We need a small pick-and-place module that machine builders can buy from us and fit into their own assembly and packing machines. It picks a part at one station, lifts it, carries it sideways, sets it down at a second station at the same height, and goes back. It follows the same path all day. The parts weigh up to 0.5 kg and have a flat, smooth, airtight top at least 80 mm across. I want at least 225 mm across and 75 mm of lift. Customers lay out their stations round our stroke, so the exact figures are yours. Plan for 45 cycles a minute with 0.15 s standing still at each end, and placing within 0.3 mm either way.

It stands on the machine table, bolted from below with M8 screws at 40 mm pitch. Keep it within 520 mm wide and 470 mm front to back, drive included, and under 20 kg with its stand so that two people can fit it easily. The machine gives you a 230 V servo supply, 200 W of drive power, 24 V and air at 6 bar. It works in a clean, dry hall behind the machine's guard. The arm must not drop when the power is cut. Customers complain about cables that bend on every cycle and then break. They also want to change worn drive parts without setting up the guides again.

We expect to sell about 150 a year, at a middling price: not the cheapest, but no luxury. We have our own milling, turning and sheet-metal shop, some printing and welding, and regular suppliers for castings, mouldings, extrusions, grinding, heat treatment and coatings.

---

**One path, so one motor**

The path never changes: up, across, down and back. Two stacked servo axes would do it, but the lifting motor would ride on the carriage. A 60 mm motor weighs 1.3 kg. I estimate 1.1 kg for the carriage and 0.8 kg for the arm, so with the part 2.4 kg moves sideways; the extra motor makes that 3.7 kg, and its cables bend on every cycle. Two fixed motors on a crossed belt avoid the moving motor, but need a second motor, gearbox and amplifier for a freedom that nobody uses.

I choose one toothed belt round four pulleys, with a follower fixed to its back. The follower runs up one leg, across the top and down the other. A carriage takes the horizontal share of its motion and an arm takes the vertical share. One reversing motor then gives the whole cycle.

The pulleys have 36 teeth of 5 mm pitch, so the pitch radius is 28.65 mm. The upper ones stand 195 mm apart, which gives a stroke of 195 + 2 × 28.65 = 252 mm. Each leg has 55 mm of straight run, and the corner adds 28.65 mm: 83.6 mm of lift. The path is 395 mm long.

At 20 m/s², with 0.7 m/s in the corners and 2 m/s at most on the top run, a stroke takes about 0.43 s. Two strokes and two stops of 0.15 s make 1.16 s, or 51 cycles a minute. A 24-tooth pulley would raise the corner acceleration from 17 to 26 m/s² at the same speed.

**Torque and braking**

Moving 2.4 kg at 20 m/s² takes 48 N, or 1.4 N m at the pulley. With the rotating parts I estimate a peak of 2.1 N m and 1.2 N m rms. The 200 W motor gives 0.64 N m rated and 1.9 N m peak, so it can't drive the pulley directly. A 3:1 planetary gearbox at 95 percent gives 1.8 and 5.4 N m. At 2 m/s the motor turns at 2,000 rpm; with 5:1 it would need 3,300, above its 3,000. The arm and part need 1.3 × 9.81 × 0.02865 = 0.37 N m to hold, and the motor's brake gives 1.3 × 3 = 3.9 N m.

The motor sits in line behind the upper right pulley, on a milled adapter that encloses a backlash-free jaw coupling. It reaches 260 mm behind the back plate's front face, and the gripper reaches 155 mm ahead of it. That fits the depth without an angle gearbox.

**Keeping the follower on its path**

A clamp gripping the belt from both sides would run into the pulleys. I buy the belt with a 7 × 25 mm profile welded across its back, so no tooth or cord is cut. At the motor's peak the belt pulls 5.4 / 0.02865 = 188 N, which puts 188 / 175 = 1.1 MPa on the weld. A forked steel block straddles the profile and holds a pin exactly on the pitch line, so the pin's speed doesn't jump at a corner.

A 19 mm bearing on the pin rolls on the edge of the front plate. This track is bare aluminium, so its wear must be tested. An outer rail would trap the roller, but it is a second long curved surface to mill. The belt's tension of 200 N does the job instead. The moving parts pull outward with 2.4 × 17 = 41 N as a corner begins, and I estimate that the belt holds with 49 N. That margin is thin and must be tested.

A second 19 mm bearing runs in the carriage's vertical slot and drives it. The slot is milled to 19.08 mm; the coating takes it to about 19.05, so the roller turns freely on one flank at a time.

The belt can't resist tilting, so the bending moment grows along the pin. At the block it is 188 × 22.5 = 4.2 N m, or 59 MPa in the 9 mm root. At the first arm bearing, 67 mm ahead of the belt, it is 12.6 N m, or 128 MPa in the 10 mm journal. Doubled for notches, that is 256 MPa, about half of the 500 MPa or so that heat-treated 42CrMo4 bears in reversed bending.

**Guides and frame**

Two 10 mm hardened shafts, 174 mm apart, leave room for the belt loop between them. Four V-groove rollers embrace them from outside, the lower pair eccentric to take up play. Profiled rails would be stiffer, but need flatter seats and regular greasing.

When the carriage accelerates, a flat part pulls 10 N at about 434 mm below the pin; with arm and carriage this makes about 10 N m. Two diagonal rollers, 88 mm apart, take it as some 110 N. On a bare shaft of 426 mm that would give 1.7 mm of sag, taken as simply supported. Two supports cut the upper shaft's free middle to 144 mm and the sag to 0.07 mm. A ledge carries the lower shaft.

The arm is a bought aluminium rail with two rolled-in 6 mm rods, running between four smaller rollers on the carriage.

Width adds up as 252 mm of stroke, 110 of carriage, 52 of buffers and 30 of end plates, with nearly 6 mm at each side for adjustment: 456 mm, or 462 over the buffers' studs. The frame is aluminium. A steel back plate alone would add 4 kg, and steel end plates another 2.2 kg. At 150 a year I mill the plates from tooling plate, since a casting would need the same faces and bores machined anyway. The socket brackets and the cup's angle are cut and bent from sheet. Pulleys are sawn from toothed bar.

The stand is a 160 × 40 mm extrusion with its wide side along the stroke, where the thrust acts. Its core holes lie at 40 mm pitch and are tapped M8 in the foot.

**Gripping, air and wiring**

A 70 mm suction cup suits the smooth tops. At 0.65 bar of vacuum it gives 3,850 mm² × 0.065 = 250 N in theory, far more than the weight asks; its width steadies the part. One conduit arches to the arm and carries only a vacuum tube. No electric wire moves: the three sensors sit in the fixed frame and look at the follower block.

**Assembly and belt change**

The pulleys, belt and two plates are built as a unit, dowelled to the back plate. The ledge with the lower shaft follows, then the belt is tensioned by a jack screw under a flanged roller on the lower run. The left end plate and upper shaft come next. The carriage with its arm rolls on from the right before that end is closed. The upper shaft is gauged parallel within 0.05 mm before its supports are tightened.

To change the belt, the fitter first locks the raised arm, which would fall once it left the top run. An M6 × 30 screw, parked in the back plate, goes into the carriage under an ear of the arm's top plate. Arm and part weigh 13 N, which at 21 mm puts 25 MPa on the screw's core. The fitter then undoes the follower's two screws, pushes the raised arm aside and removes the jack screw, ledge and tension roller. The belt slips off over the front plate. Both shafts stay in their end plates.

For the pulleys, the carriage must come off too. The shafts stand 3 mm deep in the right end plate, so it has to leave sideways, and fixed dowels would stop it. The end plates therefore have 6 mm dowels with an M4 thread, which a screw draws out from behind. The carriage rolls off to the right with its eccentrics as set. The plate then goes back to hold both shafts, the ledge comes off, and the belt unit comes out forward between the shafts.

**Check against the brief**

- Stroke and lift: met, 252 and 83.6 mm against 225 and 75.
- Rate with 0.5 kg: 51 a minute against 45 by calculation; to be tested.
- Placing within 0.3 mm: to be tested. Gearbox play is 0.07 mm at the belt and slot play about 0.05 mm. The cup's sway as the carriage stops must be worked out too.
- Part's top: met, a 70 mm cup on 80 mm.
- Width and depth: met, 462 and 415 mm within 520 and 470.
- Mass: met, with 15.9 kg budgeted. Adding up the pieces gives nearer 17.4 kg, still under 20.
- Table, supply, drive power and air: met, with four M8 threads at 40 mm pitch, 230 V, 24 V and 6 bar, and at most 2.1 × 2 / 0.02865 / 0.95 = 154 W of the 200 W.
- Arm held without power: met at rest through the brake, 3.9 N m against 0.37; how far the arm sinks before the brake closes must be worked out. If the belt or its weld breaks on a leg, the arm falls onto the ledge's buffer. So the locking screw in the carriage holds the raised arm while anyone works under it, belt changes included.
- No bending cables: met for wires; the vacuum tube still bends, which stays open until its bending life is tested.
- Drive parts changed without resetting guides: met for the belt, motor, gearbox and coupling; to be tested for the pulleys, their bearings and the follower's track roller, since the carriage stands in front of them and must come off first. It keeps its eccentrics as set. The right end plate's dowels, 6 m6 in H7 holes, bring it back to within 2 × (0.012 − 0.004) = 0.016 mm in height; whether the shafts stay parallel within 0.05 mm must be tested.
- Price: not costed; this must be done before release.

Some weak spots remain. The stroke can't be changed by the user. The pin is overhung, so the motor's peak loads the rear arm bearing with about 188 × 79 / 12 = 1.2 kN, nearly the 1.27 kN that a 6900 bears at rest. So the motor's torque must be capped or the bearings set further apart. A runaway at 2 m/s down a leg would go through the buffer to the hard stop, so the controller must limit the speed on the legs to 1 m/s, which costs about 1 ms a leg and isn't in the model yet. Arm and part with 1.2 kg for the rotating parts make 2.5 kg, which then brings 1.3 J to a buffer that takes 1.4 J. That holds only with the motor's torque off; if the motor still pushes, the hard stop is reached. To prevent that, a stronger buffer must take 1.3 + 188 × 0.004 = 2.1 J. The guides have no wipers, as the hall is clean and dry. A loss of air would release the part at once, so the ejector has a non-return valve, which keeps the vacuum under the airtight top while the drive stops; how long it holds must be tested.

design.py (build123d, millimetres) builds the pieces and their assembly, and ends with product, the parts list, where each made piece names the folder of its shop programs. Its other words: bodies: what moves as one, the first standing still; joins: how the copies of a body hold; joints: a tree, each at 0 in the pose drawn; after: joints that move first; holds_by: the pair that keeps a setting, or hand, or load; stops: copies that meet at the end of a range; loops: pins that close a linkage; couples: gears, screws, belts and cables; cables: drawn only; order: each copy with the way it comes from, and how far; show: about six seconds of the product at work; stands: false if it is held, hung or bolted down; mounted: what a wall, door or bench holds; along: threaded on before the wire is fixed; yearly: how many are made in a year; spec: the ratings, loads, sizes and flows of such a product; drives: what moves each axis; tools: tool points with their payload; unit: two parts of one bought reducer or screw. Part 1 of 3:

FILE: design.py
"""Belt-driven XZ pick-and-place module: one servo motor pulls a follower along an inverted U.
The carriage takes the horizontal share of that path and the arm the vertical share."""
from math import asin, atan2, cos, degrees, hypot, pi, radians, sin, tan

from build123d import *


# Plates of the head are drawn with x across, y up from the head's centre line and z toward the front.
HEAD_Z = 606
LEAD_IN = 0.5
PITCH = {3: 0.5, 4: 0.7, 5: 0.8, 6: 1, 8: 1.25}
CLEAR = {3: 3.4, 4: 4.5, 5: 5.5, 6: 6.6, 8: 9}
COUNTERBORE = {4: 8, 5: 10, 6: 11, 8: 15}
RUN_OUT = 1.5  # pitches of core hole under a blind thread
DOWEL_D, DOWEL_L, DOWEL_SLOT = 5, 16, (6.5, 5.02)  # the second dowel of each pair stands in a slot
END_DOWEL_D, END_DOWEL_SLOT, END_DOWEL_TAP = 6, (7.5, 6.02), 6  # drawn out from behind by an M4 screw
G14_D, G14_PITCH = 13.157, 1.337  # G1/4, ISO 228
GLAND_THREAD, SOCKET_THREAD, FINE_PITCH = 20, 16, 1.5  # M20 and M16 x 1.5, EN 60423

# Frame
HEAD_W, END_H, END_DEPTH, END_T, END_CHAMFER = 456, 192, 75, 15, 3
BACK_T, BACK_TOP, BACK_BOTTOM = 10, END_H / 2, -76
END_X = HEAD_W / 2 - END_T
END_SCREWS_AT, END_DOWELS_AT, END_TAP = (-60, 0, 60), (-40, 40), 12
SHAFT_D, SHAFT_Y, SHAFT_V, SHAFT_SEAT, SHAFT_SINK = 10, -61, 87, 3, 6.5
SHAFT_L = 2 * (END_X + SHAFT_SEAT)
SHAFT_END_TAP, SHAFT_SIDE_TAP, SHAFT_SPOT = 12.5, 7.1, (5.5, 1.5)  # the spot face goes through the hard case
SUPPORT_X, SUPPORT_W, SUPPORT_T, REACH = 100, 56, 12, 68
SUPPORT_V = SHAFT_V - SHAFT_D / 2 - SUPPORT_T
SUPPORT_SCREWS_AT, SUPPORT_TAP, SUPPORT_SINK = (-18, 18), 12, 6
SHAFT_TIES_AT = (-SUPPORT_X, 0, SUPPORT_X)
LEDGE_W, LEDGE_T, LEDGE_BEVEL = 244, 6, 1.5
LEDGE_BACK_AT, LEDGE_FRONT_AT, LEDGE_TAP = (-110, 0, 110), (-60, 60), 8
BUFFER_D, BUFFER_L, END_BUFFER_L, BUFFER_V, END_BUFFER_Y = 8, 10, 16, 65, -71
LEDGE_BUFFERS, BUFFER_NUT_H = [(x, -60) for x in (-117, 117)], 2.4
LEDGE_BUFFER_TOP = BACK_BOTTOM + BUFFER_NUT_H + BUFFER_L

# Column: slot 8 profile
COLUMN_W, COLUMN_D, SLOT_PITCH, CORE_D = 160, 40, 40, 6.8
COLUMN_L, FOOT_TAP = 588, 24
SLOTS_AT = [SLOT_PITCH * (k - 1.5) for k in range(4)]
SLOT_HALF = [(4, -1), (4, 4.5), (10, 4.5), (10, 7), (4.75, 12.25)]
VOID_HALF = [(7.5, -17.5), (7.5, -12), (12.25, -7.25), (12.25, 7.25), (7.5, 12), (7.5, 17.5)]
MOUNT_W, MOUNT_H, MOUNT_T, MOUNT_SINK_8, MOUNT_SINK_6 = 200, 58, 28, 9, 7
MOUNT_V = BACK_BOTTOM + MOUNT_H / 2
MOUNT_X, MOUNT_ROWS = 91, (-15, 15)
COLUMN_SCREWS = [(x, v) for x in (SLOTS_AT[0], SLOTS_AT[-1]) for v in MOUNT_ROWS]
MOUNT_SCREWS = [(x, v) for x in (-MOUNT_X, MOUNT_X) for v in MOUNT_ROWS]
MOUNT_DOWELS = [(x, 0) for x in (-MOUNT_X, MOUNT_X)]

# Belt drive: T5 profile, DIN 7721
BELT_PITCH, BELT_TEETH, BELT_W, BELT_Y = 5, 145, 25, -23
BELT_BACK, BELT_LAND, TOOTH_H, TOOTH_ROOT, TOOTH_TIP = 0.58, 0.42, 1.2, 2.65, 1.8
TEETH, PULLEY_W, PULLEY_BORE = 36, 26, 12
PITCH_R = BELT_PITCH * TEETH / (2 * pi)
PULLEY_D, GAP_W, GAP_DEPTH, GAP_FLANK, GAP_R = 56.45, 2.96, 1.4, 25, 0.4  # toothed bar with the close gap SE
PULLEY_X, UPPER_V, LOWER_V = 97.5, 16, -45
PULLEYS = [(PULLEY_X, UPPER_V), (-PULLEY_X, UPPER_V), (-PULLEY_X, LOWER_V), (PULLEY_X, LOWER_V)]
DRIVE, IDLERS = PULLEYS[0], PULLEYS[1:]
BEARINGS = {"6000": (10, 15.1, 26, 8), "6900": (10, 13.8, 22, 6), "6800": (10, 12.9, 19, 5)}  # bore, inner ring, outside, width
HOUSING = {number: round(sizes[2] + 0.01, 2) for number, sizes in BEARINGS.items()}  # middle of H7: an outer ring that stands still slides in
JOURNAL_D, PULLEY_SEAT_D, SHAFT_COLLAR_D, SHAFT_COLLAR_W, END_PLAY = 10, 12.04, 16, 3, 0.3
CENTRE_HOLE_D = 3
KEY_W, KEY_L, KEY_DEPTH, KEYWAY_TO, DRIVE_TAIL = 4, 16, 2.5, 7.8, 22  # DIN 6885
TAIL_KEY_W, TAIL_KEY_L, TAIL_KEY_DEPTH, TAIL_KEY_Y = 3, 8, 1.8, 16  # DIN 6885

# Belt unit
INNER_W, INNER_TOP, INNER_BOTTOM, INNER_T, INNER_BORE = 312, 62, BACK_BOTTOM + 0.5, 8, 19
INNER_DOWELS = [(x, -70) for x in (-144, 144)]
STRIP_X, STRIP_V, STRIP_L, STRIP_W, STRIP_T, STRIP_HOLES = 151, -6, 112, 9, 2, (-42, 0, 42)
STRIP_SCREWS = [(x, STRIP_V + v) for x in (-STRIP_X, STRIP_X) for v in STRIP_HOLES]
GUARD_R, GUARD_W, GUARD_T, GUARD_BOTTOM = 35.5, 10, 6, -64
GUARD_MID = GUARD_R + GUARD_W / 2
GUARD_SCREWS = [(s * x, v) for s in (-1, 1) for x, v in ((PULLEY_X + GUARD_MID, -54), (PULLEY_X + GUARD_MID, 10), (45, UPPER_V + GUARD_MID))]
INNER_SINK = 2.5
FRONT_Y, FRONT_T, FRONT_LIP, FRONT_BORE = -40, 12, 1, 24
ROLLER_D, ROLLER_W = BEARINGS["6800"][2:]
TRACK_R = PITCH_R - ROLLER_D / 2
SPACERS = [(x, v) for x in (-45, 45) for v in (-13, 23)]
SPACER_D, SPACER_PRESS, SPACER_ROOT = 14, 0.03, 3.5  # pressed into the inner plate
NOSE_D, NOSE_L, NOSE_PLAY, SPACER_SEAT, SPACER_TAP = 12, 3, 0.06, 1.5, 7.2  # its nose locates the front plate
PLATE_GAP = -FRONT_Y - INNER_T
SPACER_L = SPACER_ROOT + PLATE_GAP + SPACER_SEAT
FRONT_BEARING_Y = FRONT_Y - FRONT_T + FRONT_LIP + BEARINGS["6000"][3]
REAR_BEARING_Y = -INNER_T + BEARINGS["6900"][3]
TENSION_V, TENSION_SLOT_V, TENSION_SLOT_L, TENSION_SLOT_W = -32.6, -35, 31, 5.5
TENSION_D, TENSION_FLANGE_D, TENSION_W, TENSION_BORE = 30, 35, 28, 19
AXLE_COLLAR_D, AXLE_FOOT, AXLE_TAP = 13, (18, 2.5), 9
AXLE_SHOULDER, AXLE_L = BELT_Y - PULLEY_W / 2 - FRONT_Y, PLATE_GAP + 3
TENSION_HOUSING = BEARINGS["6900"][2] - 0.01  # middle of M7
TENSION_SEAT = BEARINGS["6900"][3] + (TENSION_W - PULLEY_W) / 2
SHIM_D, SHIM_T = 16, 2  # DIN 988
YOKE_W, YOKE_L, YOKE_T, YOKE_Y, YOKE_HOLE = 20, 34, 2, -22.7, 10.3
YOKE_AXLE, YOKE_FRONT_H, YOKE_REAR_H = 22, 16, 30  # heights above its underside
YOKE_GROOVE_W, YOKE_GROOVE_DEPTH, YOKE_GROOVE_TOP, JACK_L = 20.5, 3.5, -3, 40
JACK = (0, BELT_Y)

# Motor unit; the motor has a 60 flange, pilot 50 and four M5 on a circle of 70
FLANGE, PILOT_D, PILOT_L, MOTOR_SHAFT_D = 60, 50, 3, 14
FLANGE_HOLES = [(35 * cos(radians(a)), 35 * sin(radians(a))) for a in (45, 135, 225, 315)]
GEAR_PILOT_D, GEAR_TAP = 40, 8  # output face of a size 60 planetary gearbox, with four M5 on a circle of 52
GEAR_HOLES = [(26 * cos(radians(a)), 26 * sin(radians(a))) for a in (45, 135, 225, 315)]
ADAPTER_W, ADAPTER_L, ADAPTER_BORE, ADAPTER_SINK, EAR_W, EAR_T = 64, 60, 34, 6.5, 88, 12
SPIGOT_D, SPIGOT_PLAY, ACCESS_D, HUB_ACCESS_D = 40, 0.04, 6, 8
EAR_HOLES = [(x, v) for x in (-38, 38) for v in (-20, 20)]
GEARBOX_Y, GEARBOX_L, MOTOR_L, COUPLING_Y = BACK_T + ADAPTER_L, 78, 112, 11
COUPLING_SCREWS = [(9.5, z) for z in (5.5, 29.5)]
ACCESS_AT = [(x, COUPLING_Y - BACK_T + z) for x, z in COUPLING_SCREWS]
MOTOR_Y = GEARBOX_Y + GEARBOX_L
MOTOR_PLUGS_AT, HUB_SCREW = (30, 98), (11.5, -5, GEARBOX_L - 11)
GEAR_RATIO = 3

# Path of the follower pin
PIN_X, PIN_V, PIN_TOP, PIN_LOW = PULLEY_X + PITCH_R, 12, UPPER_V + PITCH_R, -39
PIN_Z = HEAD_Z + PIN_V
OVERTRAVEL, BUFFER_STROKE = 2, 4  # free beyond the working stroke, then on the buffer as far as the hard stop
SLIDE_FOOT = LEDGE_BUFFER_TOP - (PIN_LOW - OVERTRAVEL)

# Carriage
CARRIAGE_W, CARRIAGE_TOP, CARRIAGE_BOTTOM, CARRIAGE_T, CARRIAGE_Y, CARRIAGE_CORNER = 110, 116, -248, 6, -70, 3
PIN_SLOT_W, PIN_SLOT_TOP = ROLLER_D + 0.08, 60  # as milled: the hard coat on its flanks takes 0.03 of the play
PIN_SLOT_BOTTOM, PIN_SLOT_CORNER = LEDGE_BUFFER_TOP - BUFFER_STROKE, 5.5  # the hard stop
X_ROLLER_D, X_ROLLER_W, X_ROLLER_REACH, X_THROW = 30, 14, 18.5, 1.5
X_STUDS = [(x, SHAFT_V + X_ROLLER_REACH) for x in (-46, 46)]
X_ECCENTRICS = [(x, -SHAFT_V - X_ROLLER_REACH) for x in (-42, 42)]
ROD_D, ROD_X, ROD_Y = 6, 11.5, -86.5
Z_ROLLER_D, Z_ROLLER_W, Z_ROLLER_REACH, Z_THROW, Z_ROWS = 24, 11, 14, 0.5, (-165, -239)
Z_STUDS = [(-ROD_X - Z_ROLLER_REACH, v) for v in Z_ROWS]
Z_ECCENTRICS = [(ROD_X + Z_ROLLER_REACH, v) for v in Z_ROWS]
STUD_D, BUFFER_TAP = 8, 9

# Follower, with z from the belt's middle toward the front
PROFILE_T, PROFILE_H, PROFILE_L, PROFILE_TAPER = 7, 8, 15, (1.5, 5)  # welded across the whole back of the belt, over a tooth
PROFILE_TOP, CLAMP_SCREWS_AT, INSERT_D, INSERT_L = BELT_BACK + PROFILE_H, (-4, 4), 4.6, 6
BLOCK_W, BLOCK_REAR, LUG_FROM, LUG_TO, BOSS_D, BOSS_TO, BLOCK_CORNER = 16, -PROFILE_L / 2, 14, 22, 13, 22.5, 2
BLOCK_TOP, FORK_TIP, FORK_W = PROFILE_TOP + 5, BELT_BACK + 3, PROFILE_T + 0.02
PIN_D, PIN_ROOT_D, PIN_PRESS, PIN_TAP, PIN_WASHER_T = 10, 9, 0.03, 10, 1.6
PIN_COLLAR_D, PIN_COLLAR_FROM, PIN_COLLAR_TO, PIN_SEAT_D = 15, BOSS_TO + ROLLER_W, 32, 12
SLOT_ROLLER_AT = BELT_Y - CARRIAGE_Y
PIN_SEAT_TO = SLOT_ROLLER_AT - SHIM_T
SLEEVE_D, SLEEVE_BORE, SLEEVE_L = 13, 10.1, 6
SLIDE_W, SLIDE_TOP, SLIDE_PLAY, TONGUE_TOP, TONGUE_CORNER = 28, 24, 0.1, -10.5, 6
SLIDE_FROM, SLIDE_TO, TONGUE_TO = PIN_COLLAR_TO + SLIDE_PLAY, PIN_SEAT_TO - SLIDE_PLAY, SLOT_ROLLER_AT + CARRIAGE_T

# Arm, with heights from the follower pin
RAIL_TOP, RAIL_L, RAIL_W, RAIL_FRONT, RAIL_REAR = -17, 350, 22, -11.5, 4.5  # front and rear from the rods' plane
RAIL_LIP, RAIL_GROOVE, RAIL_HOLE_D, RAIL_HOLE_AT = 12.7, (7, 1), 4, -333
TUBE_SLOT_HALF = [(1.8, RAIL_REAR + 1), (1.8, 3.3), (4, 3.3), (4, -1.3)]  # the tube snaps in behind the lips
RAIL_FACE_Y = ROD_Y + RAIL_FRONT
PLUGS_AT, PLUG_D, PLUG_HOLE, PLUG_DEPTH, PLUG_RECESS = (-79, -186, -278), 14, 8, 7, (14.5, 1.5)
ARM_W, ARM_TOP, ARM_BOTTOM, ARM_T, ARM_Y, ARM_LIP, ARM_BORE = 32, 14, -49, 23, -85, 2, 19
ARM_STEP, ARM_SHOULDER = ARM_Y - RAIL_FACE_Y, RAIL_TOP + 0.5
TUBE_WAY_ANGLE, TUBE_WAY_AT = 25, 12.5  # the shoulder slants away above the rail's slot and leads the vacuum tube out sideways
ARM_SCREWS_AT, ARM_SINK_D, ARM_SINK = (-24, -41), 12, 4.5
ARM_HOUSING = BEARINGS["6900"][2] - 0.02  # middle of N7; the inner rings slide on the pin and are clamped
ARM_STACK = 2 * BEARINGS["6900"][3] + SLEEVE_L  # a sleeve and three shim rings part the bearings, which take the pin's tilting moment
CIRCLIP_D, CIRCLIP_W, CIRCLIP_AT = 23, 1.1, ARM_LIP + ARM_STACK  # DIN 472
TOP_L, TOP_T, TOP_SCREWS, TOP_TAP = 49, 4, [(x, -7) for x in (-12.5, 12.5)], 7.2
# An M6 screw in the carriage, under the top plate's ear, locks the raised arm; it is parked in the back plate.
LOCK_EAR, LOCK_AT, LOCK_PARK = (14, 12), (-24, PIN_TOP + ARM_TOP - 3.5), (180, 70)
TOOL_Y = -120
ANGLE_W, ANGLE_H, ANGLE_L, ANGLE_T, ANGLE_BOTTOM = 40, 50, 35, 4, -388
ANGLE_SCREWS_AT, STEM_HOLE, TUBE_HOLE = (-344, -361), 13.5, 6
SEAL_T, STEM_D, STEM_H, STEM_THREAD_L, STEM_BORE, STEM_ROOF = 1.5, 18, 16, 17, 7, 3
PORT_AT, PORT_FLAT, GAUGE_PORT_AT, STEM_RELIEF = 6, 8, 10.5, (11, 3)
PORT_FACE_D, PORT_TAP, GAUGE_FACE_D, GAUGE_TAP = 9, 7.2, 6, 6
NUT_AF, NUT_L, CUP_D, CUP_H, CUP_NECK, CUP_SQUEEZE = 17, 23, 70, 21, 7.5, 1
STEM_Z = PIN_Z + ANGLE_BOTTOM + ANGLE_T + SEAL_T
CUP_Z = PIN_Z + ANGLE_BOTTOM - SEAL_T - NUT_L
CONDUIT_D, GLAND_H = 18.5, 29

# Rear of the head
BRACKET_L, BRACKET_V, BRACKET_STRIP_W, BRACKET_SCREWS_AT, GLAND_Y = 84, 67, 8, (-35, 35), 33
BRACKET_TOP, BRACKET_DEPTH, BRACKET_H, BRACKET_T = 78, 40, 20, 5
SENSOR_PITCH, SENSOR_FACE, SENSOR_L, HOME_X = 0.5, -14.5, 30, -58
SENSORS = [(-PULLEY_X - GUARD_MID, PIN_LOW), (HOME_X, UPPER_V + GUARD_MID), (PULLEY_X + GUARD_MID, PIN_LOW)]  # left end, home, right end
BOX_AT, BOX_L, BOX_HOLES, BOX_PORTS, UNIT_T = (-5, 5), 100, (-44, 44), (-30, -10, 10, 30), 19
EJECTOR_AT, EJECTOR_L, EJECTOR_HOLES = (-112, 40), 70, (-25, 25)
SOCKET_X, SOCKET_V, SOCKET_Y, SOCKETS_AT, SOCKET_HOLE = 185, -52, 34, (-15, 15), 16.5
PANEL_W, PANEL_H, PANEL_DEPTH, PANEL_T, PANEL_HOLES = 56, 28, 40, 2, [(x, 20) for x in (-20, 20)]
UNIT_SCREWS = [(c[0] + x, c[1]) for c, xs in ((BOX_AT, BOX_HOLES), (EJECTOR_AT, EJECTOR_HOLES)) for x in xs]
PANEL_SCREWS = [(s * SOCKET_X + x, SOCKET_V + v) for s in (-1, 1) for x, v in PANEL_HOLES]
REAR_TAP, EARTH_AT, EARTH_WASHER_T, LUG_T, LUG_L = 7.2, (185, -10), 0.5, 0.8, 14

# Hole patterns of the back plate and the ledge
END_SCREWS = [(s * (END_X + END_T / 2), v) for s in (-1, 1) for v in END_SCREWS_AT]
END_DOWELS = [(s * (END_X + END_T / 2), v) for s in (-1, 1) for v in END_DOWELS_AT]
SUPPORT_SCREWS = [(s * SUPPORT_X + x, SUPPORT_V + SUPPORT_T / 2) for s in (-1, 1) for x in SUPPORT_SCREWS_AT]
ADAPTER_SCREWS = [(DRIVE[0] + x, DRIVE[1] + v) for x, v in EAR_HOLES]
HEAD_SCREWS, HEAD_DOWELS = [[(x, MOUNT_V + v) for x, v in points] for points in (MOUNT_SCREWS, MOUNT_DOWELS)]
BRACKET_SCREWS = [(x, BRACKET_V) for x in BRACKET_SCREWS_AT]
LEDGE_SCREWS = [(x, BACK_T / 2) for x in LEDGE_BACK_AT] + [(x, FRONT_Y - FRONT_T / 2) for x in LEDGE_FRONT_AT]
LEDGE_TIES = [(x, SHAFT_Y) for x in SHAFT_TIES_AT]

UP = (Align.CENTER, Align.CENTER, Align.MIN)
DOWN = (Align.CENTER, Align.CENTER, Align.MAX)


# ---------------------------------------------------------------- features

def on_top(z, points):
    return [Location((x, y, z)) for x, y in points]


def on_bottom(z, points):
    return [Location((x, y, z), (180, 0, 0)) for x, y in points]


def on_side(normal, points):
    return [Plane(p, z_dir=normal).location for p in points]


def bore(places, d, depth):
    with Locations(*places):
        Cylinder(d / 2, depth, align=DOWN, mode=Mode.SUBTRACT)


def seat(places, d, depth):
    """A bored or reamed hole with a lead-in."""
    bore(places, d, depth)
    with Locations(*places):
        Cone(d / 2, d / 2 + LEAD_IN, LEAD_IN, align=DOWN, mode=Mode.SUBTRACT)


def blind_thread(places, size, depth):
    bore(places, size, depth)
    bore(places, size - PITCH[size], depth + RUN_OUT * PITCH[size])


def counterbored(places, size, sink, through):
    bore(places, CLEAR[size], through)
    bore(places, COUNTERBORE[size], sink)


def disc(d, z0, z1, centre=(0, 0), mode=Mode.ADD):
    with Locations((*centre, z0)):
        Cylinder(d / 2, z1 - z0, align=UP, mode=mode)


def hexagon(across_flats, z):
    with BuildSketch(Plane.XY.offset(z)) as sketch:
        RegularPolygon(across_flats / 2, 6, major_radius=False)
    return sketch.sketch


def both_sides(half):
    return half + [(-x, y) for x, y in reversed(half)]


def turned(profile):
    """A piece revolved about z from its half section of (diameter, z)."""
    with BuildPart() as part:
        with BuildSketch(Plane.XZ):
            Polygon(*[(d / 2, z) for d, z in profile], align=None)
        revolve(axis=Axis.Z)
    return part.part


def make_ring(inside, outside, length):
    with BuildPart() as part:
        disc(outside, 0, length)
        disc(inside, 0, length, mode=Mode.SUBTRACT)
    return part.part


# ---------------------------------------------------------------- frame

def column_section():
    slot = [(x, -depth) for x, depth in both_sides(SLOT_HALF)][::-1]
    with BuildSketch() as section:
        RectangleRounded(COLUMN_W, COLUMN_D, 4)
        with GridLocations(SLOT_PITCH, COLUMN_D, 3, 2):
            Rectangle(15, 0.6, mode=Mode.SUBTRACT)  # relief between the bearing lands
        with Locations(*[Location((x, s * COLUMN_D / 2), 90 - 90 * s) for x in SLOTS_AT for s in (-1, 1)],
                       *[Location((s * COLUMN_W / 2, 0), -90 * s) for s in (-1, 1)]):
            Polygon(*slot, align=None, mode=Mode.SUBTRACT)
        with GridLocations(SLOT_PITCH, 0, 3, 1):
            Polygon(*both_sides(VOID_HALF), align=None, mode=Mode.SUBTRACT)
        with GridLocations(COLUMN_W - 10, COLUMN_D - 10, 2, 2):
            RectangleRounded(5, 5, 1, mode=Mode.SUBTRACT)
        with Locations(*[(x, 0) for x in SLOTS_AT]):
            Circle(CORE_D / 2, mode=Mode.SUBTRACT)
    return section.sketch


def dowel_slot(plane, size=DOWEL_SLOT):
    with BuildSketch(plane) as slot:
        SlotOverall(*size)
    return slot.sketch


def end_dowel_slot():
    return dowel_slot(Plane((END_DOWELS_AT[1], 0, END_T / 2), x_dir=(1, 0, 0), z_dir=(0, -1, 0)), END_DOWEL_SLOT)


def inner_dowel_slot():
    return dowel_slot(Plane((*INNER_DOWELS[1], 0)))


def mount_dowel_slot():
    return dowel_slot(Plane((*MOUNT_DOWELS[1], MOUNT_T)))


def make_column():
    with BuildPart() as part:
        extrude(column_section(), COLUMN_L)
        bore(on_bottom(0, [(x, 0) for x in SLOTS_AT]), 8, FOOT_TAP)  # M8 for the machine table, in an end that is milled square
    return part.part


def make_column_adapter():
    with BuildPart() as part:
        with BuildSketch():
            RectangleRounded(MOUNT_W, MOUNT_H, 3)
        extrude(amount=MOUNT_T)
        counterbored(on_top(MOUNT_T, COLUMN_SCREWS), 8, MOUNT_SINK_8, MOUNT_T)
        counterbored(on_bottom(0, MOUNT_SCREWS), 6, MOUNT_SINK_6, MOUNT_T)
        seat(on_top(MOUNT_T, MOUNT_DOWELS[:1]), DOWEL_D, DOWEL_L / 2 + 2)
        extrude(mount_dowel_slot(), -DOWEL_L / 2 - 1, mode=Mode.SUBTRACT)
    return part.part


def make_back_plate():
    with BuildPart() as part:
        with BuildSketch(), Locations((0, BACK_BOTTOM)):
            Rectangle(HEAD_W, BACK_TOP - BACK_BOTTOM, align=(Align.CENTER, Align.MIN))
        extrude(amount=BACK_T)
        bore(on_bottom(0, END_SCREWS), CLEAR[6], BACK_T)
        bore(on_bottom(0, SUPPORT_SCREWS), CLEAR[5], BACK_T)
        bore(on_bottom(0, BRACKET_SCREWS), CLEAR[4], BACK_T)
        bore(on_bottom(0, HEAD_SCREWS + [LOCK_PARK]), 6, BACK_T)
        bore(on_bottom(0, STRIP_SCREWS + ADAPTER_SCREWS + SENSORS), 5, BACK_T)
        seat(on_bottom(0, END_DOWELS), END_DOWEL_D, BACK_T)
        seat(on_bottom(0, INNER_DOWELS + HEAD_DOWELS), DOWEL_D, BACK_T)
        seat(on_bottom(0, [DRIVE]), SPIGOT_D, BACK_T)
        blind_thread(on_bottom(0, UNIT_SCREWS + PANEL_SCREWS + [EARTH_AT]), 4, REAR_TAP)
        blind_thread(on_side((0, -1, 0), [(x, BACK_BOTTOM, BACK_T / 2) for x in LEDGE_BACK_AT]), 4, LEDGE_TAP)
    return part.part


def make_end_plate():
    """x up the head, y as in the head, z from the outer face inward."""
    with BuildPart() as part:
        with BuildSketch() as outline:
            Rectangle(END_H, END_DEPTH, align=(Align.CENTER, Align.MAX))
            chamfer(outline.vertices().group_by(Axis.Y)[0], END_CHAMFER)
        extrude(amount=END_T)
        shafts = [(v, SHAFT_Y) for v in (-SHAFT_V, SHAFT_V)]
        seat(on_top(END_T, shafts), SHAFT_D, SHAFT_SEAT)
        counterbored(on_bottom(0, shafts), 6, SHAFT_SINK, END_T)
        bore(on_top(END_T, [(v, END_BUFFER_Y) for v in (-BUFFER_V, BUFFER_V)]), 4, END_T)
        blind_thread(on_side((0, 1, 0), [(v, 0, END_T / 2) for v in END_SCREWS_AT]), 6, END_TAP)
        seat(on_side((0, 1, 0), [(END_DOWELS_AT[0], 0, END_T / 2)]), END_DOWEL_D, DOWEL_L / 2 + 2)
        extrude(end_dowel_slot(), DOWEL_L / 2 + 1, mode=Mode.SUBTRACT)
    return part.part


def make_guide_shaft():
    with BuildPart() as part:
        Cylinder(SHAFT_D / 2, SHAFT_L)
        chamfer(part.edges().filter_by(GeomType.CIRCLE), LEAD_IN)
        blind_thread(on_top(SHAFT_L / 2, [(0, 0)]) + on_bottom(-SHAFT_L / 2, [(0, 0)]), 6, SHAFT_END_TAP)
        ties = on_side((-1, 0, 0), [(-SHAFT_D / 2, 0, z) for z in SHAFT_TIES_AT])
        bore(ties, *SHAFT_SPOT)
        blind_thread(ties, 4, SHAFT_SIDE_TAP)
    return part.part


def make_shaft_support():
    with BuildPart() as part:
        Box(SUPPORT_W, REACH, SUPPORT_T, align=(Align.CENTER, Align.MAX, Align.MIN))
        counterbored(on_bottom(0, [(0, SHAFT_Y)]), 4, SUPPORT_SINK, SUPPORT_T)
        blind_thread(on_side((0, 1, 0), [(x, 0, SUPPORT_T / 2) for x in SUPPORT_SCREWS_AT]), 5, SUPPORT_TAP)
    return part.part


def make_ledge():
    with BuildPart() as part:
        with BuildSketch(), Locations((0, BACK_T)):
            Rectangle(LEDGE_W, BACK_T + REACH, align=(Align.CENTER, Align.MAX))
        extrude(amount=LEDGE_T)
        chamfer(part.edges().group_by(Axis.Y)[0].sort_by(Axis.Z)[-1], LEDGE_BEVEL)
        bore(on_top(LEDGE_T, [JACK]), 5, LEDGE_T)
        bore(on_top(LEDGE_T, LEDGE_SCREWS + LEDGE_TIES), CLEAR[4], LEDGE_T)
        bore(on_top(LEDGE_T, LEDGE_BUFFERS), 3, LEDGE_T)
    return part.part


# ---------------------------------------------------------------- belt unit

def arch(radius, bottom):
    """The outline at that radius round the two upper pulleys, closed at the bottom."""
    with BuildSketch() as outline:
        with Locations((0, bottom)):
            Rectangle(2 * (PULLEY_X + radius), UPPER_V + radius - bottom, align=(Align.CENTER, Align.MIN))
        fillet(outline.vertices().group_by(Axis.Y)[-1], radius)
    return outline.sketch


def tension_slot():
    with BuildSketch() as slot, Locations((0, TENSION_SLOT_V)):
        SlotOverall(TENSION_SLOT_L, TENSION_SLOT_W, rotation=90)
    return slot.sketch


def yoke_groove():
    """Open at the lower edge: it leads the tensioner up to its slot."""
    bottom = INNER_BOTTOM - YOKE_GROOVE_W / 2 - 1
    with BuildSketch(Plane.XY.offset(INNER_T)) as groove, Locations((0, (YOKE_GROOVE_TOP + bottom) / 2)):
        SlotOverall(YOKE_GROOVE_TOP - bottom, YOKE_GROOVE_W, rotation=90)
    return groove.sketch


def make_inner_plate():
    with BuildPart() as part:
        with BuildSketch(), Locations((0, INNER_BOTTOM)):
            Rectangle(INNER_W, INNER_TOP - INNER_BOTTOM, align=(Align.CENTER, Align.MIN))
        extrude(amount=INNER_T)
        bore(on_top(INNER_T, PULLEYS), INNER_BORE, INNER_T)
        seat(on_top(INNER_T, PULLEYS), HOUSING["6900"], BEARINGS["6900"][3])
        seat(on_top(INNER_T, SPACERS), SPACER_D, SPACER_ROOT)
        extrude(yoke_groove(), -YOKE_GROOVE_DEPTH, mode=Mode.SUBTRACT)
        seat(on_top(INNER_T, INNER_DOWELS[:1]), DOWEL_D, INNER_T)
        extrude(inner_dowel_slot(), INNER_T, mode=Mode.SUBTRACT)
        bore(on_top(INNER_T, STRIP_SCREWS + SENSORS), CLEAR[5], INNER_T)
        counterbored(on_bottom(0, SPACERS + GUARD_SCREWS), 4, INNER_SINK, INNER_T)
    return part.part


def make_belt_guard():
    """Shields the belt's rear edge and the heads of the sensors."""
    with BuildPart() as part:
        extrude(arch(GUARD_R + GUARD_W, GUARD_BOTTOM), GUARD_T)
        extrude(arch(GUARD_R, GUARD_BOTTOM), GUARD_T, mode=Mode.SUBTRACT)
        bore(on_bottom(0, GUARD_SCREWS), 4, GUARD_T)
        bore(on_bottom(0, SENSORS), CLEAR[5], GUARD_T)
    return part.part


def strip(length, width, holes, size):
    with BuildPart() as part:
        with BuildSketch():
            RectangleRounded(length, width, 1)
        extrude(amount=STRIP_T)
        bore(on_top(STRIP_T, [(x, 0) for x in holes]), CLEAR[size], STRIP_T)
    return part.part


def make_clamp_strip():
    return strip(STRIP_L, STRIP_W, STRIP_HOLES, 5)


def make_bracket_strip():
    return strip(BRACKET_L, BRACKET_STRIP_W, BRACKET_SCREWS_AT, 4)


def make_front_plate():
    """Carries the front bearings; its edge is the track of the follower's roller."""
    with BuildPart() as part:
        extrude(arch(TRACK_R, BACK_BOTTOM), FRONT_T)
        bore(on_bottom(0, PULLEYS), FRONT_BORE, FRONT_T)
        seat(on_bottom(0, PULLEYS), HOUSING["6000"], FRONT_T - FRONT_LIP)
        seat(on_bottom(0, SPACERS), NOSE_D, SPACER_SEAT)
        blind_thread(on_bottom(SPACER_SEAT, SPACERS), 4, SPACER_TAP)
        extrude(tension_slot(), FRONT_T, mode=Mode.SUBTRACT)
        blind_thread(on_side((0, -1, 0), [(x, BACK_BOTTOM, FRONT_T / 2) for x in LEDGE_FRONT_AT]), 4, LEDGE_TAP)
    return part.part


def plate_spacer_profile():
    body, nose = SPACER_D + SPACER_PRESS, NOSE_D - NOSE_PLAY
    return [(body - 0.6, 0), (body, 0.3), (body, SPACER_L - NOSE_L), (nose, SPACER_L - NOSE_L), (nose, SPACER_L - 0.3), (nose - 0.6, SPACER_L)]


def make_plate_spacer():
    with BuildPart() as part:
        add(turned(solid(plate_spacer_profile())))
        bore(on_top(SPACER_L, [(0, 0)]), CLEAR[4], SPACER_L)
    return part.part


def tooth_gap():
    flank = [(PULLEY_D / 2 + up, GAP_W / 2 + up * tan(radians(GAP_FLANK))) for up in (1, -GAP_DEPTH)]
    with BuildSketch() as gap:
        Polygon(*flank, *[(x, -y) for x, y in reversed(flank)], align=None)
        fillet(gap.vertices().group_by(Axis.X)[0], GAP_R)
    return gap.sketch


def pulley_section():
    gap = tooth_gap()
    with BuildSketch() as section:
        Circle(PULLEY_D / 2)
        with PolarLocations(0, TEETH, start_angle=180 / TEETH):
            add(gap, mode=Mode.SUBTRACT)
    return section.sketch


def make_idler_pulley():
    with BuildPart() as part:
        extrude(pulley_section(), PULLEY_W / 2, both=True)
        seat(on_top(PULLEY_W / 2, [(0, 0)]) + on_bottom(-PULLEY_W / 2, [(0, 0)]), PULLEY_BORE, PULLEY_W)
    return part.part


def make_drive_pulley():
    with BuildPart() as part:
        add(make_idler_pulley())
        Box(KEYWAY_TO, KEY_W, PULLEY_W, align=(Align.MIN, Align.CENTER, Align.CENTER), mode=Mode.SUBTRACT)
    return part.part


def pulley_shaft_profile(rear_y):
    """(diameter, z) from the rear end to the front end; z = 0 is the belt's middle."""
    rear, shoulder, collar = BELT_Y - rear_y, BELT_Y + INNER_T, PULLEY_W / 2
    neck = BELT_Y - FRONT_BEARING_Y - END_PLAY
    front = neck + END_PLAY + BEARINGS["6000"][3]
    return [(JOURNAL_D - 1, rear), (JOURNAL_D, rear + 0.5), (JOURNAL_D, shoulder), (PULLEY_SEAT_D - 0.4, shoulder), (PULLEY_SEAT_D, shoulder + 0.7),
            (PULLEY_SEAT_D, collar), (SHAFT_COLLAR_D, collar), (SHAFT_COLLAR_D, collar + SHAFT_COLLAR_W), (AXLE_COLLAR_D, collar + SHAFT_COLLAR_W),
            (AXLE_COLLAR_D, neck), (JOURNAL_D, neck), (JOURNAL_D, front - 0.5), (JOURNAL_D - 1, front)]


def solid(profile):
    return [(0, profile[0][1]), *profile, (0, profile[-1][1])]


def pulley_shaft(rear_y):
    """With a 60 degree centre hole at each end."""
    profile, depth = pulley_shaft_profile(rear_y), CENTRE_HOLE_D / 2 / tan(radians(30))
    rear, front = profile[0][1], profile[-1][1]
    return turned([(0, rear + depth), (CENTRE_HOLE_D, rear), *profile, (CENTRE_HOLE_D, front), (0, front - depth)])


def make_idler_shaft():
    return pulley_shaft(REAR_BEARING_Y)


def tail_key_outline():
    with BuildSketch(Plane.YZ.offset(JOURNAL_D / 2 - TAIL_KEY_DEPTH)) as outline, Locations((0, BELT_Y - TAIL_KEY_Y)):
        SlotOverall(TAIL_KEY_L, TAIL_KEY_W, rotation=90)
    return outline.sketch


def key_outline():
    with BuildSketch(Plane.YZ.offset(PULLEY_BORE / 2 - KEY_DEPTH)) as outline:
        SlotOverall(KEY_L, KEY_W, rotation=90)
    return outline.sketch


def make_drive_shaft():
    with BuildPart() as part:
        add(pulley_shaft(DRIVE_TAIL))
        extrude(key_outline(), KEY_W, mode=Mode.SUBTRACT)
        extrude(tail_key_outline(), TAIL_KEY_W, mode=Mode.SUBTRACT)
    return part.part


def make_tension_roller():
    with BuildPart() as part:
        Cylinder(TENSION_D / 2, TENSION_W)
        disc(TENSION_FLANGE_D, PULLEY_W / 2, TENSION_W / 2)
        disc(TENSION_FLANGE_D, -TENSION_W / 2, -PULLEY_W / 2)
        bore(on_top(TENSION_W / 2, [(0, 0)]), TENSION_BORE, TENSION_W)
        seat(on_top(TENSION_W / 2, [(0, 0)]) + on_bottom(-TENSION_W / 2, [(0, 0)]), TENSION_HOUSING, TENSION_SEAT)
    return part.part


def tension_axle_profile():
    foot_d, foot_w = AXLE_FOOT
    return [(foot_d, 0), (foot_d, foot_w), (AXLE_COLLAR_D, foot_w), (AXLE_COLLAR_D, AXLE_SHOULDER), (JOURNAL_D, AXLE_SHOULDER),
            (JOURNAL_D, AXLE_L - LEAD_IN), (JOURNAL_D - 2 * LEAD_IN, AXLE_L)]


def make_tension_axle():  # jacked up the front plate's slot until the belt has 200 N, then clamped by its foot
    with BuildPart() as part:
        add(turned(solid(tension_axle_profile())))
        blind_thread(on_bottom(0, [(0, 0)]), 5, AXLE_TAP)
    return part.part


def make_tension_yoke():  # carries both ends of the axle on the jack screw, which stands under the belt's middle
    outer, inner = YOKE_L / 2, YOKE_L / 2 - YOKE_T
    with BuildPart() as part:
        with BuildSketch(Plane.YZ) as section:
            Polygon((-outer, 0), (outer, 0), (outer, YOKE_REAR_H), (inner, YOKE_REAR_H), (inner, YOKE_T), (-inner, YOKE_T),
                    (-inner, YOKE_FRONT_H), (-outer, YOKE_FRONT_H), align=None)
            fillet(section.vertices().group_by(Axis.Y)[1], YOKE_T)
            fillet(section.vertices().group_by(Axis.Y)[0], 2 * YOKE_T)
        extrude(amount=YOKE_W / 2, both=True)
        bore(on_side((0, -1, 0), [(0, -outer, YOKE_AXLE)]), AXLE_FOOT[0], YOKE_T)
        bore(on_side((0, 1, 0), [(0, outer, YOKE_AXLE + (YOKE_HOLE - JOURNAL_D) / 2)]), YOKE_HOLE, YOKE_T)
    return part.part


def make_motor_adapter():
    with BuildPart() as part:
        with BuildSketch():
            RectangleRounded(EAR_W, ADAPTER_W, 3)
        extrude(amount=EAR_T)
        with BuildSketch():
            RectangleRounded(ADAPTER_W, ADAPTER_W, 3)
        extrude(amount=ADAPTER_L)
        disc(SPIGOT_D - SPIGOT_PLAY, -PILOT_L, 0)
        bore(on_top(ADAPTER_L, [(0, 0)]), ADAPTER_BORE, ADAPTER_L + PILOT_L)
        seat(on_top(ADAPTER_L, [(0, 0)]), GEAR_PILOT_D, PILOT_L + 0.5)
        counterbored(on_bottom(0, GEAR_HOLES), 5, ADAPTER_SINK, ADAPTER_L)
        bore(on_bottom(0, EAR_HOLES), CLEAR[5], EAR_T)
        bore(on_side((0, -1, 0), [(x, -ADAPTER_W / 2, z) for x, z in ACCESS_AT]), ACCESS_D, ADAPTER_W / 2 - 6)  # a key reaches both clamp screws of the coupling from above
    return part.part


def make_conduit_bracket():
    with BuildPart() as part:
        Box(BRACKET_L, BRACKET_DEPTH, BRACKET_T, align=(Align.CENTER, Align.MIN, Align.MIN))
        Box(BRACKET_L, BRACKET_T, BRACKET_H, align=(Align.CENTER, Align.MIN, Align.MIN))
        bore(on_bottom(0, [(0, GLAND_Y - BACK_T)]), GLAND_THREAD, BRACKET_T)
        bore(on_side((0, -1, 0), [(x, 0, BRACKET_TOP - BRACKET_V) for x in BRACKET_SCREWS_AT]), 4, BRACKET_T)
    return part.part


def bent_angle(length, height, t):
    """Section of a sheet that is bent square on a radius of its thickness."""
    with BuildSketch(Plane.YZ) as section:
        Polygon((0, 0), (length, 0), (length, t), (t, t), (t, height), (0, height), align=None)
        fillet(section.vertices().sort_by_distance((t, t, 0))[0], t)
        fillet(section.vertices().sort_by_distance((0, 0, 0))[0], 2 * t)
    return section.sketch


def make_socket_bracket():
    with BuildPart() as part:
        extrude(bent_angle(PANEL_DEPTH, PANEL_H, PANEL_T), PANEL_W / 2, both=True)
        bore(on_bottom(0, [(x, SOCKET_Y - BACK_T) for x in SOCKETS_AT]), SOCKET_HOLE, PANEL_T)
        bore(on_side((0, -1, 0), [(x, 0, v) for x, v in PANEL_HOLES]), CLEAR[4], PANEL_T)
    return part.part


# ---------------------------------------------------------------- carriage, follower, arm

def round_topped(width, bottom, top, corner=0):
    r = width / 2
    with BuildSketch() as outline:
        with BuildLine():
            Polyline((-r, top - r), (-r, bottom), (r, bottom), (r, top - r))
            ThreePointArc((r, top - r), (0, top), (-r, top - r))
        make_face()
        if corner:
            fillet(outline.vertices().group_by(Axis.Y)[0], corner)
    return outline.sketch


def pin_slot():
    """The follower's second roller drives the carriage by these flanks."""
    return round_topped(PIN_SLOT_W, PIN_SLOT_BOTTOM, PIN_SLOT_TOP, PIN_SLOT_CORNER)


def make_carriage_plate():
    with BuildPart() as part:
        with BuildSketch(), Locations((0, CARRIAGE_BOTTOM)):
            RectangleRounded(CARRIAGE_W, CARRIAGE_TOP - CARRIAGE_BOTTOM, CARRIAGE_CORNER, align=(Align.CENTER, Align.MIN))
        extrude(amount=CARRIAGE_T)
        extrude(pin_slot(), CARRIAGE_T, mode=Mode.SUBTRACT)
        chamfer(part.faces().sort_by(Axis.Z)[0].inner_wires()[0].edges(), LEAD_IN)
        seat(on_top(CARRIAGE_T, X_STUDS + X_ECCENTRICS + Z_STUDS + Z_ECCENTRICS), STUD_D, CARRIAGE_T)
        bore(on_top(CARRIAGE_T, [LOCK_AT]), 6, CARRIAGE_T)  # M6 for the locking screw
        for s in (-1, 1):
            blind_thread(on_side((s, 0, 0), [(s * CARRIAGE_W / 2, v, CARRIAGE_T / 2) for v in (-BUFFER_V, BUFFER_V)]), 3, BUFFER_TAP)
    return part.part


def make_follower_block():  # its fork straddles the belt's profile, and its lug holds the pin on the pitch line
    with BuildPart() as part:
        with BuildSketch(Plane.XY.offset(BLOCK_REAR)), Locations((BLOCK_TOP, 0)):
            RectangleRounded(BLOCK_TOP + BLOCK_W / 2, BLOCK_W, BLOCK_CORNER, align=(Align.MAX, Align.CENTER))
        extrude(amount=LUG_TO - BLOCK_REAR)
        disc(BOSS_D, LUG_TO, BOSS_TO)
        with Locations((FORK_TIP, 0, BLOCK_REAR)):  # room for the belt
            Box(BLOCK_W, BLOCK_W, LUG_FROM - BLOCK_REAR, align=(Align.MAX, Align.CENTER, Align.MIN), mode=Mode.SUBTRACT)
        extrude(fork_slot(), PROFILE_TOP - FORK_TIP, mode=Mode.SUBTRACT)
        seat(on_top(BOSS_TO, [(0, 0)]), PIN_ROOT_D, BOSS_TO - LUG_FROM + 2)
        bore(on_side((1, 0, 0), [(BLOCK_TOP, 0, z) for z in CLAMP_SCREWS_AT]), CLEAR[3], BLOCK_TOP - PROFILE_TOP)
    return part.part


def fork_slot():
    start = BLOCK_REAR - FORK_W
    with BuildSketch(Plane.YZ.offset(FORK_TIP)) as slot, Locations((0, (start + LUG_FROM - LEAD_IN) / 2)):
        SlotOverall(LUG_FROM - LEAD_IN - start, FORK_W, rotation=90)
    return slot.sketch


PIN_END = BELT_Y - ARM_Y + CIRCLIP_AT - 2 * END_PLAY


def follower_pin_profile():
    """Press fit, track roller, collar, seat of the stop slide, and one plain journal for the slot roller and the arm's bearings."""
    root, slide = PIN_ROOT_D + PIN_PRESS, PIN_SEAT_D - SLIDE_PLAY
    return [(root - 0.6, LUG_FROM), (root, LUG_FROM + 0.7), (root, BOSS_TO), (PIN_D, BOSS_TO + 0.7), (PIN_D, PIN_COLLAR_FROM), (PIN_COLLAR_D, PIN_COLLAR_FROM),
            (PIN_COLLAR_D, PIN_COLLAR_TO), (slide, PIN_COLLAR_TO), (slide, PIN_SEAT_TO), (PIN_D, PIN_SEAT_TO), (PIN_D, PIN_END - 0.5), (PIN_D - 1, PIN_END)]


def make_follower_pin():
    with BuildPart() as part:
        add(turned(solid(follower_pin_profile())))
        blind_thread(on_top(PIN_END, [(0, 0)]), 4, PIN_TAP)
    return part.part


def make_pin_sleeve():
    return make_ring(SLEEVE_BORE, SLEEVE_D, SLEEVE_L)


def make_stop_slide():
    """Hangs on the pin. Its tongue in the carriage's slot keeps it upright, so that its flat foot covers the ledge's buffer at either end."""
    with BuildPart() as part:
        extrude(Pos(0, 0, SLIDE_FROM) * round_topped(SLIDE_W, SLIDE_FOOT, SLIDE_TOP), SLIDE_TO - SLIDE_FROM)
        with BuildSketch(Plane.XY.offset(SLIDE_TO)) as tongue:
            with Locations((0, SLIDE_FOOT)):
                Rectangle(ROLLER_D - 2 * SLIDE_PLAY, TONGUE_TOP - SLIDE_FOOT, align=(Align.CENTER, Align.MIN))
            fillet(tongue.vertices().group_by(Axis.Y)[0], TONGUE_CORNER)
        extrude(amount=TONGUE_TO - SLIDE_TO)
        seat(on_bottom(SLIDE_FROM, [(0, 0)]), PIN_SEAT_D, SLIDE_TO - SLIDE_FROM)
    return part.part


def rail_section():
    half = [(RAIL_W / 2 - 1, RAIL_FRONT), (RAIL_W / 2, RAIL_FRONT + 1), (RAIL_W / 2, -RAIL_REAR - 1.5), (RAIL_LIP, -RAIL_REAR), (RAIL_LIP, RAIL_REAR)]
    with BuildSketch() as section:
        Polygon(*both_sides(half), align=None)
        with Locations((0, RAIL_FRONT)):
            Rectangle(RAIL_GROOVE[0], 2 * RAIL_GROOVE[1], mode=Mode.SUBTRACT)
        with Locations((-ROD_X, 0), (ROD_X, 0)):
            Circle(ROD_D / 2, mode=Mode.SUBTRACT)
        Polygon(*both_sides(TUBE_SLOT_HALF)[::-1], align=None, mode=Mode.SUBTRACT)
    return section.sketch


RAIL_WEB = TUBE_SLOT_HALF[-1][1] - RAIL_FRONT


def make_arm_rail():  # sold by the metre with its rods rolled in, and ordered cut and drilled
    with BuildPart() as part:
        extrude(Pos(0, 0, RAIL_TOP - RAIL_L) * rail_section(), RAIL_L)
        bore(on_side((0, -1, 0), [(0, RAIL_FRONT, z) for z in ARM_SCREWS_AT + ANGLE_SCREWS_AT]), 6, RAIL_WEB)
        plugs = on_side((0, -1, 0), [(0, RAIL_FRONT, z) for z in PLUGS_AT])
        bore(plugs, PLUG_HOLE, PLUG_DEPTH)
        bore(plugs, *PLUG_RECESS)
        bore(on_side((0, -1, 0), [(0, RAIL_FRONT, RAIL_HOLE_AT)]), RAIL_HOLE_D, RAIL_WEB)
    return part.part


def make_arm_rod():
    with BuildPart() as part:
        disc(ROD_D, 0, RAIL_L)
        chamfer(part.edges().filter_by(GeomType.CIRCLE), LEAD_IN)
    return part.part


def make_arm_head():
    with BuildPart() as part:
        with Locations((0, ARM_BOTTOM, 0)):
            Box(ARM_W, ARM_TOP - ARM_BOTTOM, ARM_T, align=(Align.CENTER, Align.MIN, Align.MIN))
            Box(ARM_W, ARM_SHOULDER - ARM_BOTTOM, ARM_STEP, align=(Align.CENTER, Align.MIN, Align.MIN), mode=Mode.SUBTRACT)
        with PolarLocations(TUBE_WAY_AT, 1, start_angle=TUBE_WAY_ANGLE - 90):
            Box(ARM_W, ARM_W, ARM_STEP, align=(Align.MIN, Align.CENTER, Align.MIN), mode=Mode.SUBTRACT)  # way for the vacuum tube
        bore(on_top(ARM_T, [(0, 0)]), ARM_BORE, ARM_T)
        seat(on_top(ARM_T, [(0, 0)]), ARM_HOUSING, ARM_T - ARM_LIP)
        disc(CIRCLIP_D, CIRCLIP_AT, CIRCLIP_AT + CIRCLIP_W, mode=Mode.SUBTRACT)
        screws = on_top(ARM_T, [(0, v) for v in ARM_SCREWS_AT])
        bore(screws, CLEAR[6], ARM_T)
        bore(screws, ARM_SINK_D, ARM_SINK)
        blind_thread(on_side((0, 1, 0), [(x, ARM_TOP, -y) for x, y in TOP_SCREWS]), 4, TOP_TAP)
    return part.part


def make_top_plate():
    with BuildPart() as part:
        with BuildSketch():
            RectangleRounded(ARM_W, TOP_L, 2, align=(Align.CENTER, Align.MAX))
            with Locations((-ARM_W / 2 - LOCK_EAR[0], 0)):  # ear over the locking screw
                Rectangle(LOCK_EAR[0] + 4, LOCK_EAR[1], align=(Align.MIN, Align.MAX))
        extrude(amount=TOP_T)
        bore(on_top(TOP_T, TOP_SCREWS), CLEAR[4], TOP_T)
        bore(on_top(TOP_T, [(0, TOOL_Y - ARM_Y)]), GLAND_THREAD, TOP_T)
    return part.part


def make_tool_angle():
    with BuildPart() as part:
        extrude(bent_angle(ANGLE_L, ANGLE_H, ANGLE_T), ANGLE_W / 2, both=True)
        bore(on_bottom(0, [(0, RAIL_FACE_Y - TOOL_Y)]), STEM_HOLE, ANGLE_T)
        bore(on_side((0, -1, 0), [(0, 0, v - ANGLE_BOTTOM) for v in ANGLE_SCREWS_AT]), CLEAR[6], ANGLE_T)
        bore(on_side((0, -1, 0), [(0, 0, ANGLE_T + SEAL_T + PORT_AT)]), TUBE_HOLE, ANGLE_T)
    return part.part


def cup_stem_profile():
    relief, width = STEM_RELIEF
    return [(G14_D - 2, -STEM_THREAD_L), (G14_D, 1 - STEM_THREAD_L), (G14_D, -width), (relief, -width), (relief, 0), (STEM_D, 0), (STEM_D, STEM_H - 1), (STEM_D - 2, STEM_H)]


def make_cup_stem():
    with BuildPart() as part:
        add(turned(solid(cup_stem_profile())))
        bore(on_bottom(-STEM_THREAD_L, [(0, 0)]), STEM_BORE, STEM_THREAD_L + STEM_H - STEM_ROOF)
        bore(on_side((0, 1, 0), [(0, STEM_D / 2, PORT_AT)]), PORT_FACE_D, STEM_D / 2 - PORT_FLAT)
        bore(on_side((0, 1, 0), [(0, PORT_FLAT, PORT_AT)]), 5, PORT_TAP)
        bore(on_side((1, 0, 0), [(STEM_D / 2, 0, GAUGE_PORT_AT)]), GAUGE_FACE_D, STEM_D / 2 - PORT_FLAT)
        bore(on_side((1, 0, 0), [(PORT_FLAT, 0, GAUGE_PORT_AT)]), 3, GAUGE_TAP)
    return part.part

def make_stem_nut():
    with BuildPart() as part:
        extrude(hexagon(NUT_AF, 0), NUT_L)
        add(turned(solid([(NUT_AF, 0), (NUT_AF + 3, 1), (NUT_AF + 3, NUT_L - 1), (NUT_AF, NUT_L)])), mode=Mode.INTERSECT)
        bore(on_top(NUT_L, [(0, 0)]), G14_D, NUT_L)
    return part.part


# ---------------------------------------------------------------- belt

WHEELS = [(*PULLEYS[0], PITCH_R), (*PULLEYS[1], PITCH_R), (*PULLEYS[2], PITCH_R), (0, TENSION_V, -TENSION_D / 2 - BELT_BACK), (*PULLEYS[3], PITCH_R)]


def run_heading(a, b):
    """Direction of the belt from wheel a to wheel b; a negative radius lies on the belt's back."""
    return atan2(b[1] - a[1], b[0] - a[0]) - asin((b[2] - a[2]) / hypot(b[0] - a[0], b[1] - a[1]))


def on_wheel(wheel, heading, out=0):
    x, y, r = wheel
    return Vector(x + (r + out) * sin(heading), y - (r + out) * cos(heading))


def wraps():
    """For each wheel: heading on arrival, angle of wrap, and the length of the free run after it."""
    for k, wheel in enumerate(WHEELS):
        following = WHEELS[(k + 1) % len(WHEELS)]
        arrive, leave = run_heading(WHEELS[k - 1], wheel), run_heading(wheel, following)
        yield wheel, arrive, (leave - arrive + pi) % (2 * pi) - pi, (on_wheel(following, leave) - on_wheel(wheel, leave)).length


BELT_L = sum(wheel[2] * wrap + run for wheel, _, wrap, run in wraps())


def on_belt(s):
    s = (s + PIN_V - UPPER_V) % BELT_L
    for wheel, arrive, wrap, run in wraps():
        if s <= wheel[2] * wrap:
            return on_wheel(wheel, arrive + s / wheel[2]), arrive + s / wheel[2]
        s -= wheel[2] * wrap
        if s <= run + 1e-6:
            return on_wheel(wheel, arrive + wrap) + Vector(cos(arrive + wrap), sin(arrive + wrap)) * s, arrive + wrap
        s -= run


BELT_TEETH_AT = [on_belt(k * BELT_L / BELT_TEETH) for k in range(BELT_TEETH)]


def mesh_angle(centre):
    """Turns a pulley so that its gaps take the belt's teeth."""
    heading = next(h for p, h in BELT_TEETH_AT if abs((p - Vector(centre)).length - PITCH_R) < 1e-6)
    return (degrees(heading) - 180 / TEETH) % (360 / TEETH)


KEY_ANGLE = mesh_angle(DRIVE) + 180


def make_belt():
    tooth = both_sides([(-TOOTH_ROOT / 2, BELT_LAND), (-TOOTH_TIP / 2, BELT_LAND + TOOTH_H)])
    teeth = [p + Vector(corner).rotate(Axis.Z, degrees(heading)) for p, heading in BELT_TEETH_AT for corner in tooth]
    with BuildPart() as part:
        with BuildSketch():
            with BuildLine():
                arcs = [ThreePointArc(*[on_wheel(wheel, arrive + wrap * f, BELT_BACK) for f in (0, 0.5, 1)]) for wheel, arrive, wrap, _ in wraps()]
                for k, arc in enumerate(arcs):
                    Line(arcs[k - 1] @ 1, arc @ 0)
            make_face()
            Polygon(*teeth, align=None, mode=Mode.SUBTRACT)
        extrude(amount=BELT_W)
    return part.part


def make_belt_profile():  # comes welded to the belt, whose cords and teeth stay whole
    foot, shoulder = [BELT_BACK + h for h in PROFILE_TAPER]
    half = [(BELT_BACK, -BELT_W / 2), (foot, -BELT_W / 2), (shoulder, -PROFILE_L / 2), (PROFILE_TOP, -PROFILE_L / 2)]
    with BuildPart() as part:
        with BuildSketch(Plane.XZ):
            Polygon(*half, *[(x, -z) for x, z in reversed(half)], align=None)
        extrude(amount=PROFILE_T / 2, both=True)
        bore(on_side((1, 0, 0), [(PROFILE_TOP, 0, z) for z in CLAMP_SCREWS_AT]), INSERT_D, INSERT_L)
    return part.part


# ---------------------------------------------------------------- bought parts

CAP_HEADS = {3: (5.5, 2.5), 4: (7, 3), 5: (8.5, 4), 6: (10, 5), 8: (13, 6)}
BUTTON_HEADS = {4: (7.6, 2.2, 2.5), 6: (10.5, 3.3, 4)}


def make_cap_screw(size, length):
    head, key = CAP_HEADS[size]
    with BuildPart() as part:
        add(turned(solid([(0.8 * size, -length), (size, 0.1 * size - length), (size, 0), (head, 0), (head, 0.9 * size), (0.9 * head, size)])))
        extrude(hexagon(key, size), -0.55 * size, mode=Mode.SUBTRACT)
    return part.part


def make_low_head_screw():
    with BuildPart() as part:
        add(turned(solid([(4.8, -16), (6, -15.4), (6, 0), (10, 0), (10, 3.5), (9, 4)])))
        extrude(hexagon(4, 4), -3, mode=Mode.SUBTRACT)
    return part.part


def make_button_screw(size, length):
    head, height, key = BUTTON_HEADS[size]
    with BuildPart() as part:
        with BuildSketch(Plane.XZ):
            with BuildLine():
                Polyline((0.22 * head, height), (0, height), (0, -length), (0.4 * size, -length), (size / 2, 0.1 * size - length), (size / 2, 0), (head / 2, 0), (head / 2, 0.15 * height))
                RadiusArc((0.22 * head, height), (head / 2, 0.15 * height), 0.6 * head)
            make_face()
        revolve(axis=Axis.Z)
        extrude(hexagon(key, height), -0.6 * height, mode=Mode.SUBTRACT)
    return part.part


def make_blanking_screw():
    with BuildPart() as part:
        disc(3, -3.5, 0)
        disc(5, 0, 0.5)
        extrude(hexagon(4.5, 0.5), 3.5)
    return part.part


def make_nut(size, across_flats, height):
    with BuildPart() as part:
        extrude(hexagon(across_flats, 0), height)
        bevel = min(0.06 * across_flats, 0.8)
        add(turned([(size, 0), (across_flats - 0.1, 0), (1.17 * across_flats, bevel), (1.17 * across_flats, height - bevel), (across_flats - 0.1, height), (size, height)]), mode=Mode.INTERSECT)
    return part.part


def make_jack_screw():
    with BuildPart() as part:
        add(make_nut(4, 8, 3.5))
        add(turned(solid([(3.8, -JACK_L), (5, 0.6 - JACK_L), (5, 3.5)])))
    return part.part


def make_dowel():
    with BuildPart() as part:
        disc(DOWEL_D, 0, DOWEL_L)
        chamfer(part.edges().filter_by(GeomType.CIRCLE), 0.5)
    return part.part


def make_end_dowel():
    with BuildPart() as part:
        disc(END_DOWEL_D, 0, DOWEL_L)
        chamfer(part.edges().filter_by(GeomType.CIRCLE), 0.5)
        blind_thread(on_bottom(0, [(0, 0)]), 4, END_DOWEL_TAP)
    return part.part


def make_key(outline, height):
    with BuildPart() as part:
        extrude(outline, height)
    return part.part


def make_slot_nut():
    with BuildPart() as part:
        with BuildSketch():
            Polygon(*both_sides([(3.8, 2.5), (3.8, 4.5), (7, 4.5), (7, 7), (3, 11)]), align=None)
        extrude(amount=11, both=True)
        bore(on_side((0, -1, 0), [(0, 0, 0)]), 8, 12)
    return part.part


def make_inner_ring(number):
    inside, ring, _, width = BEARINGS[number]
    return make_ring(inside, ring, width)
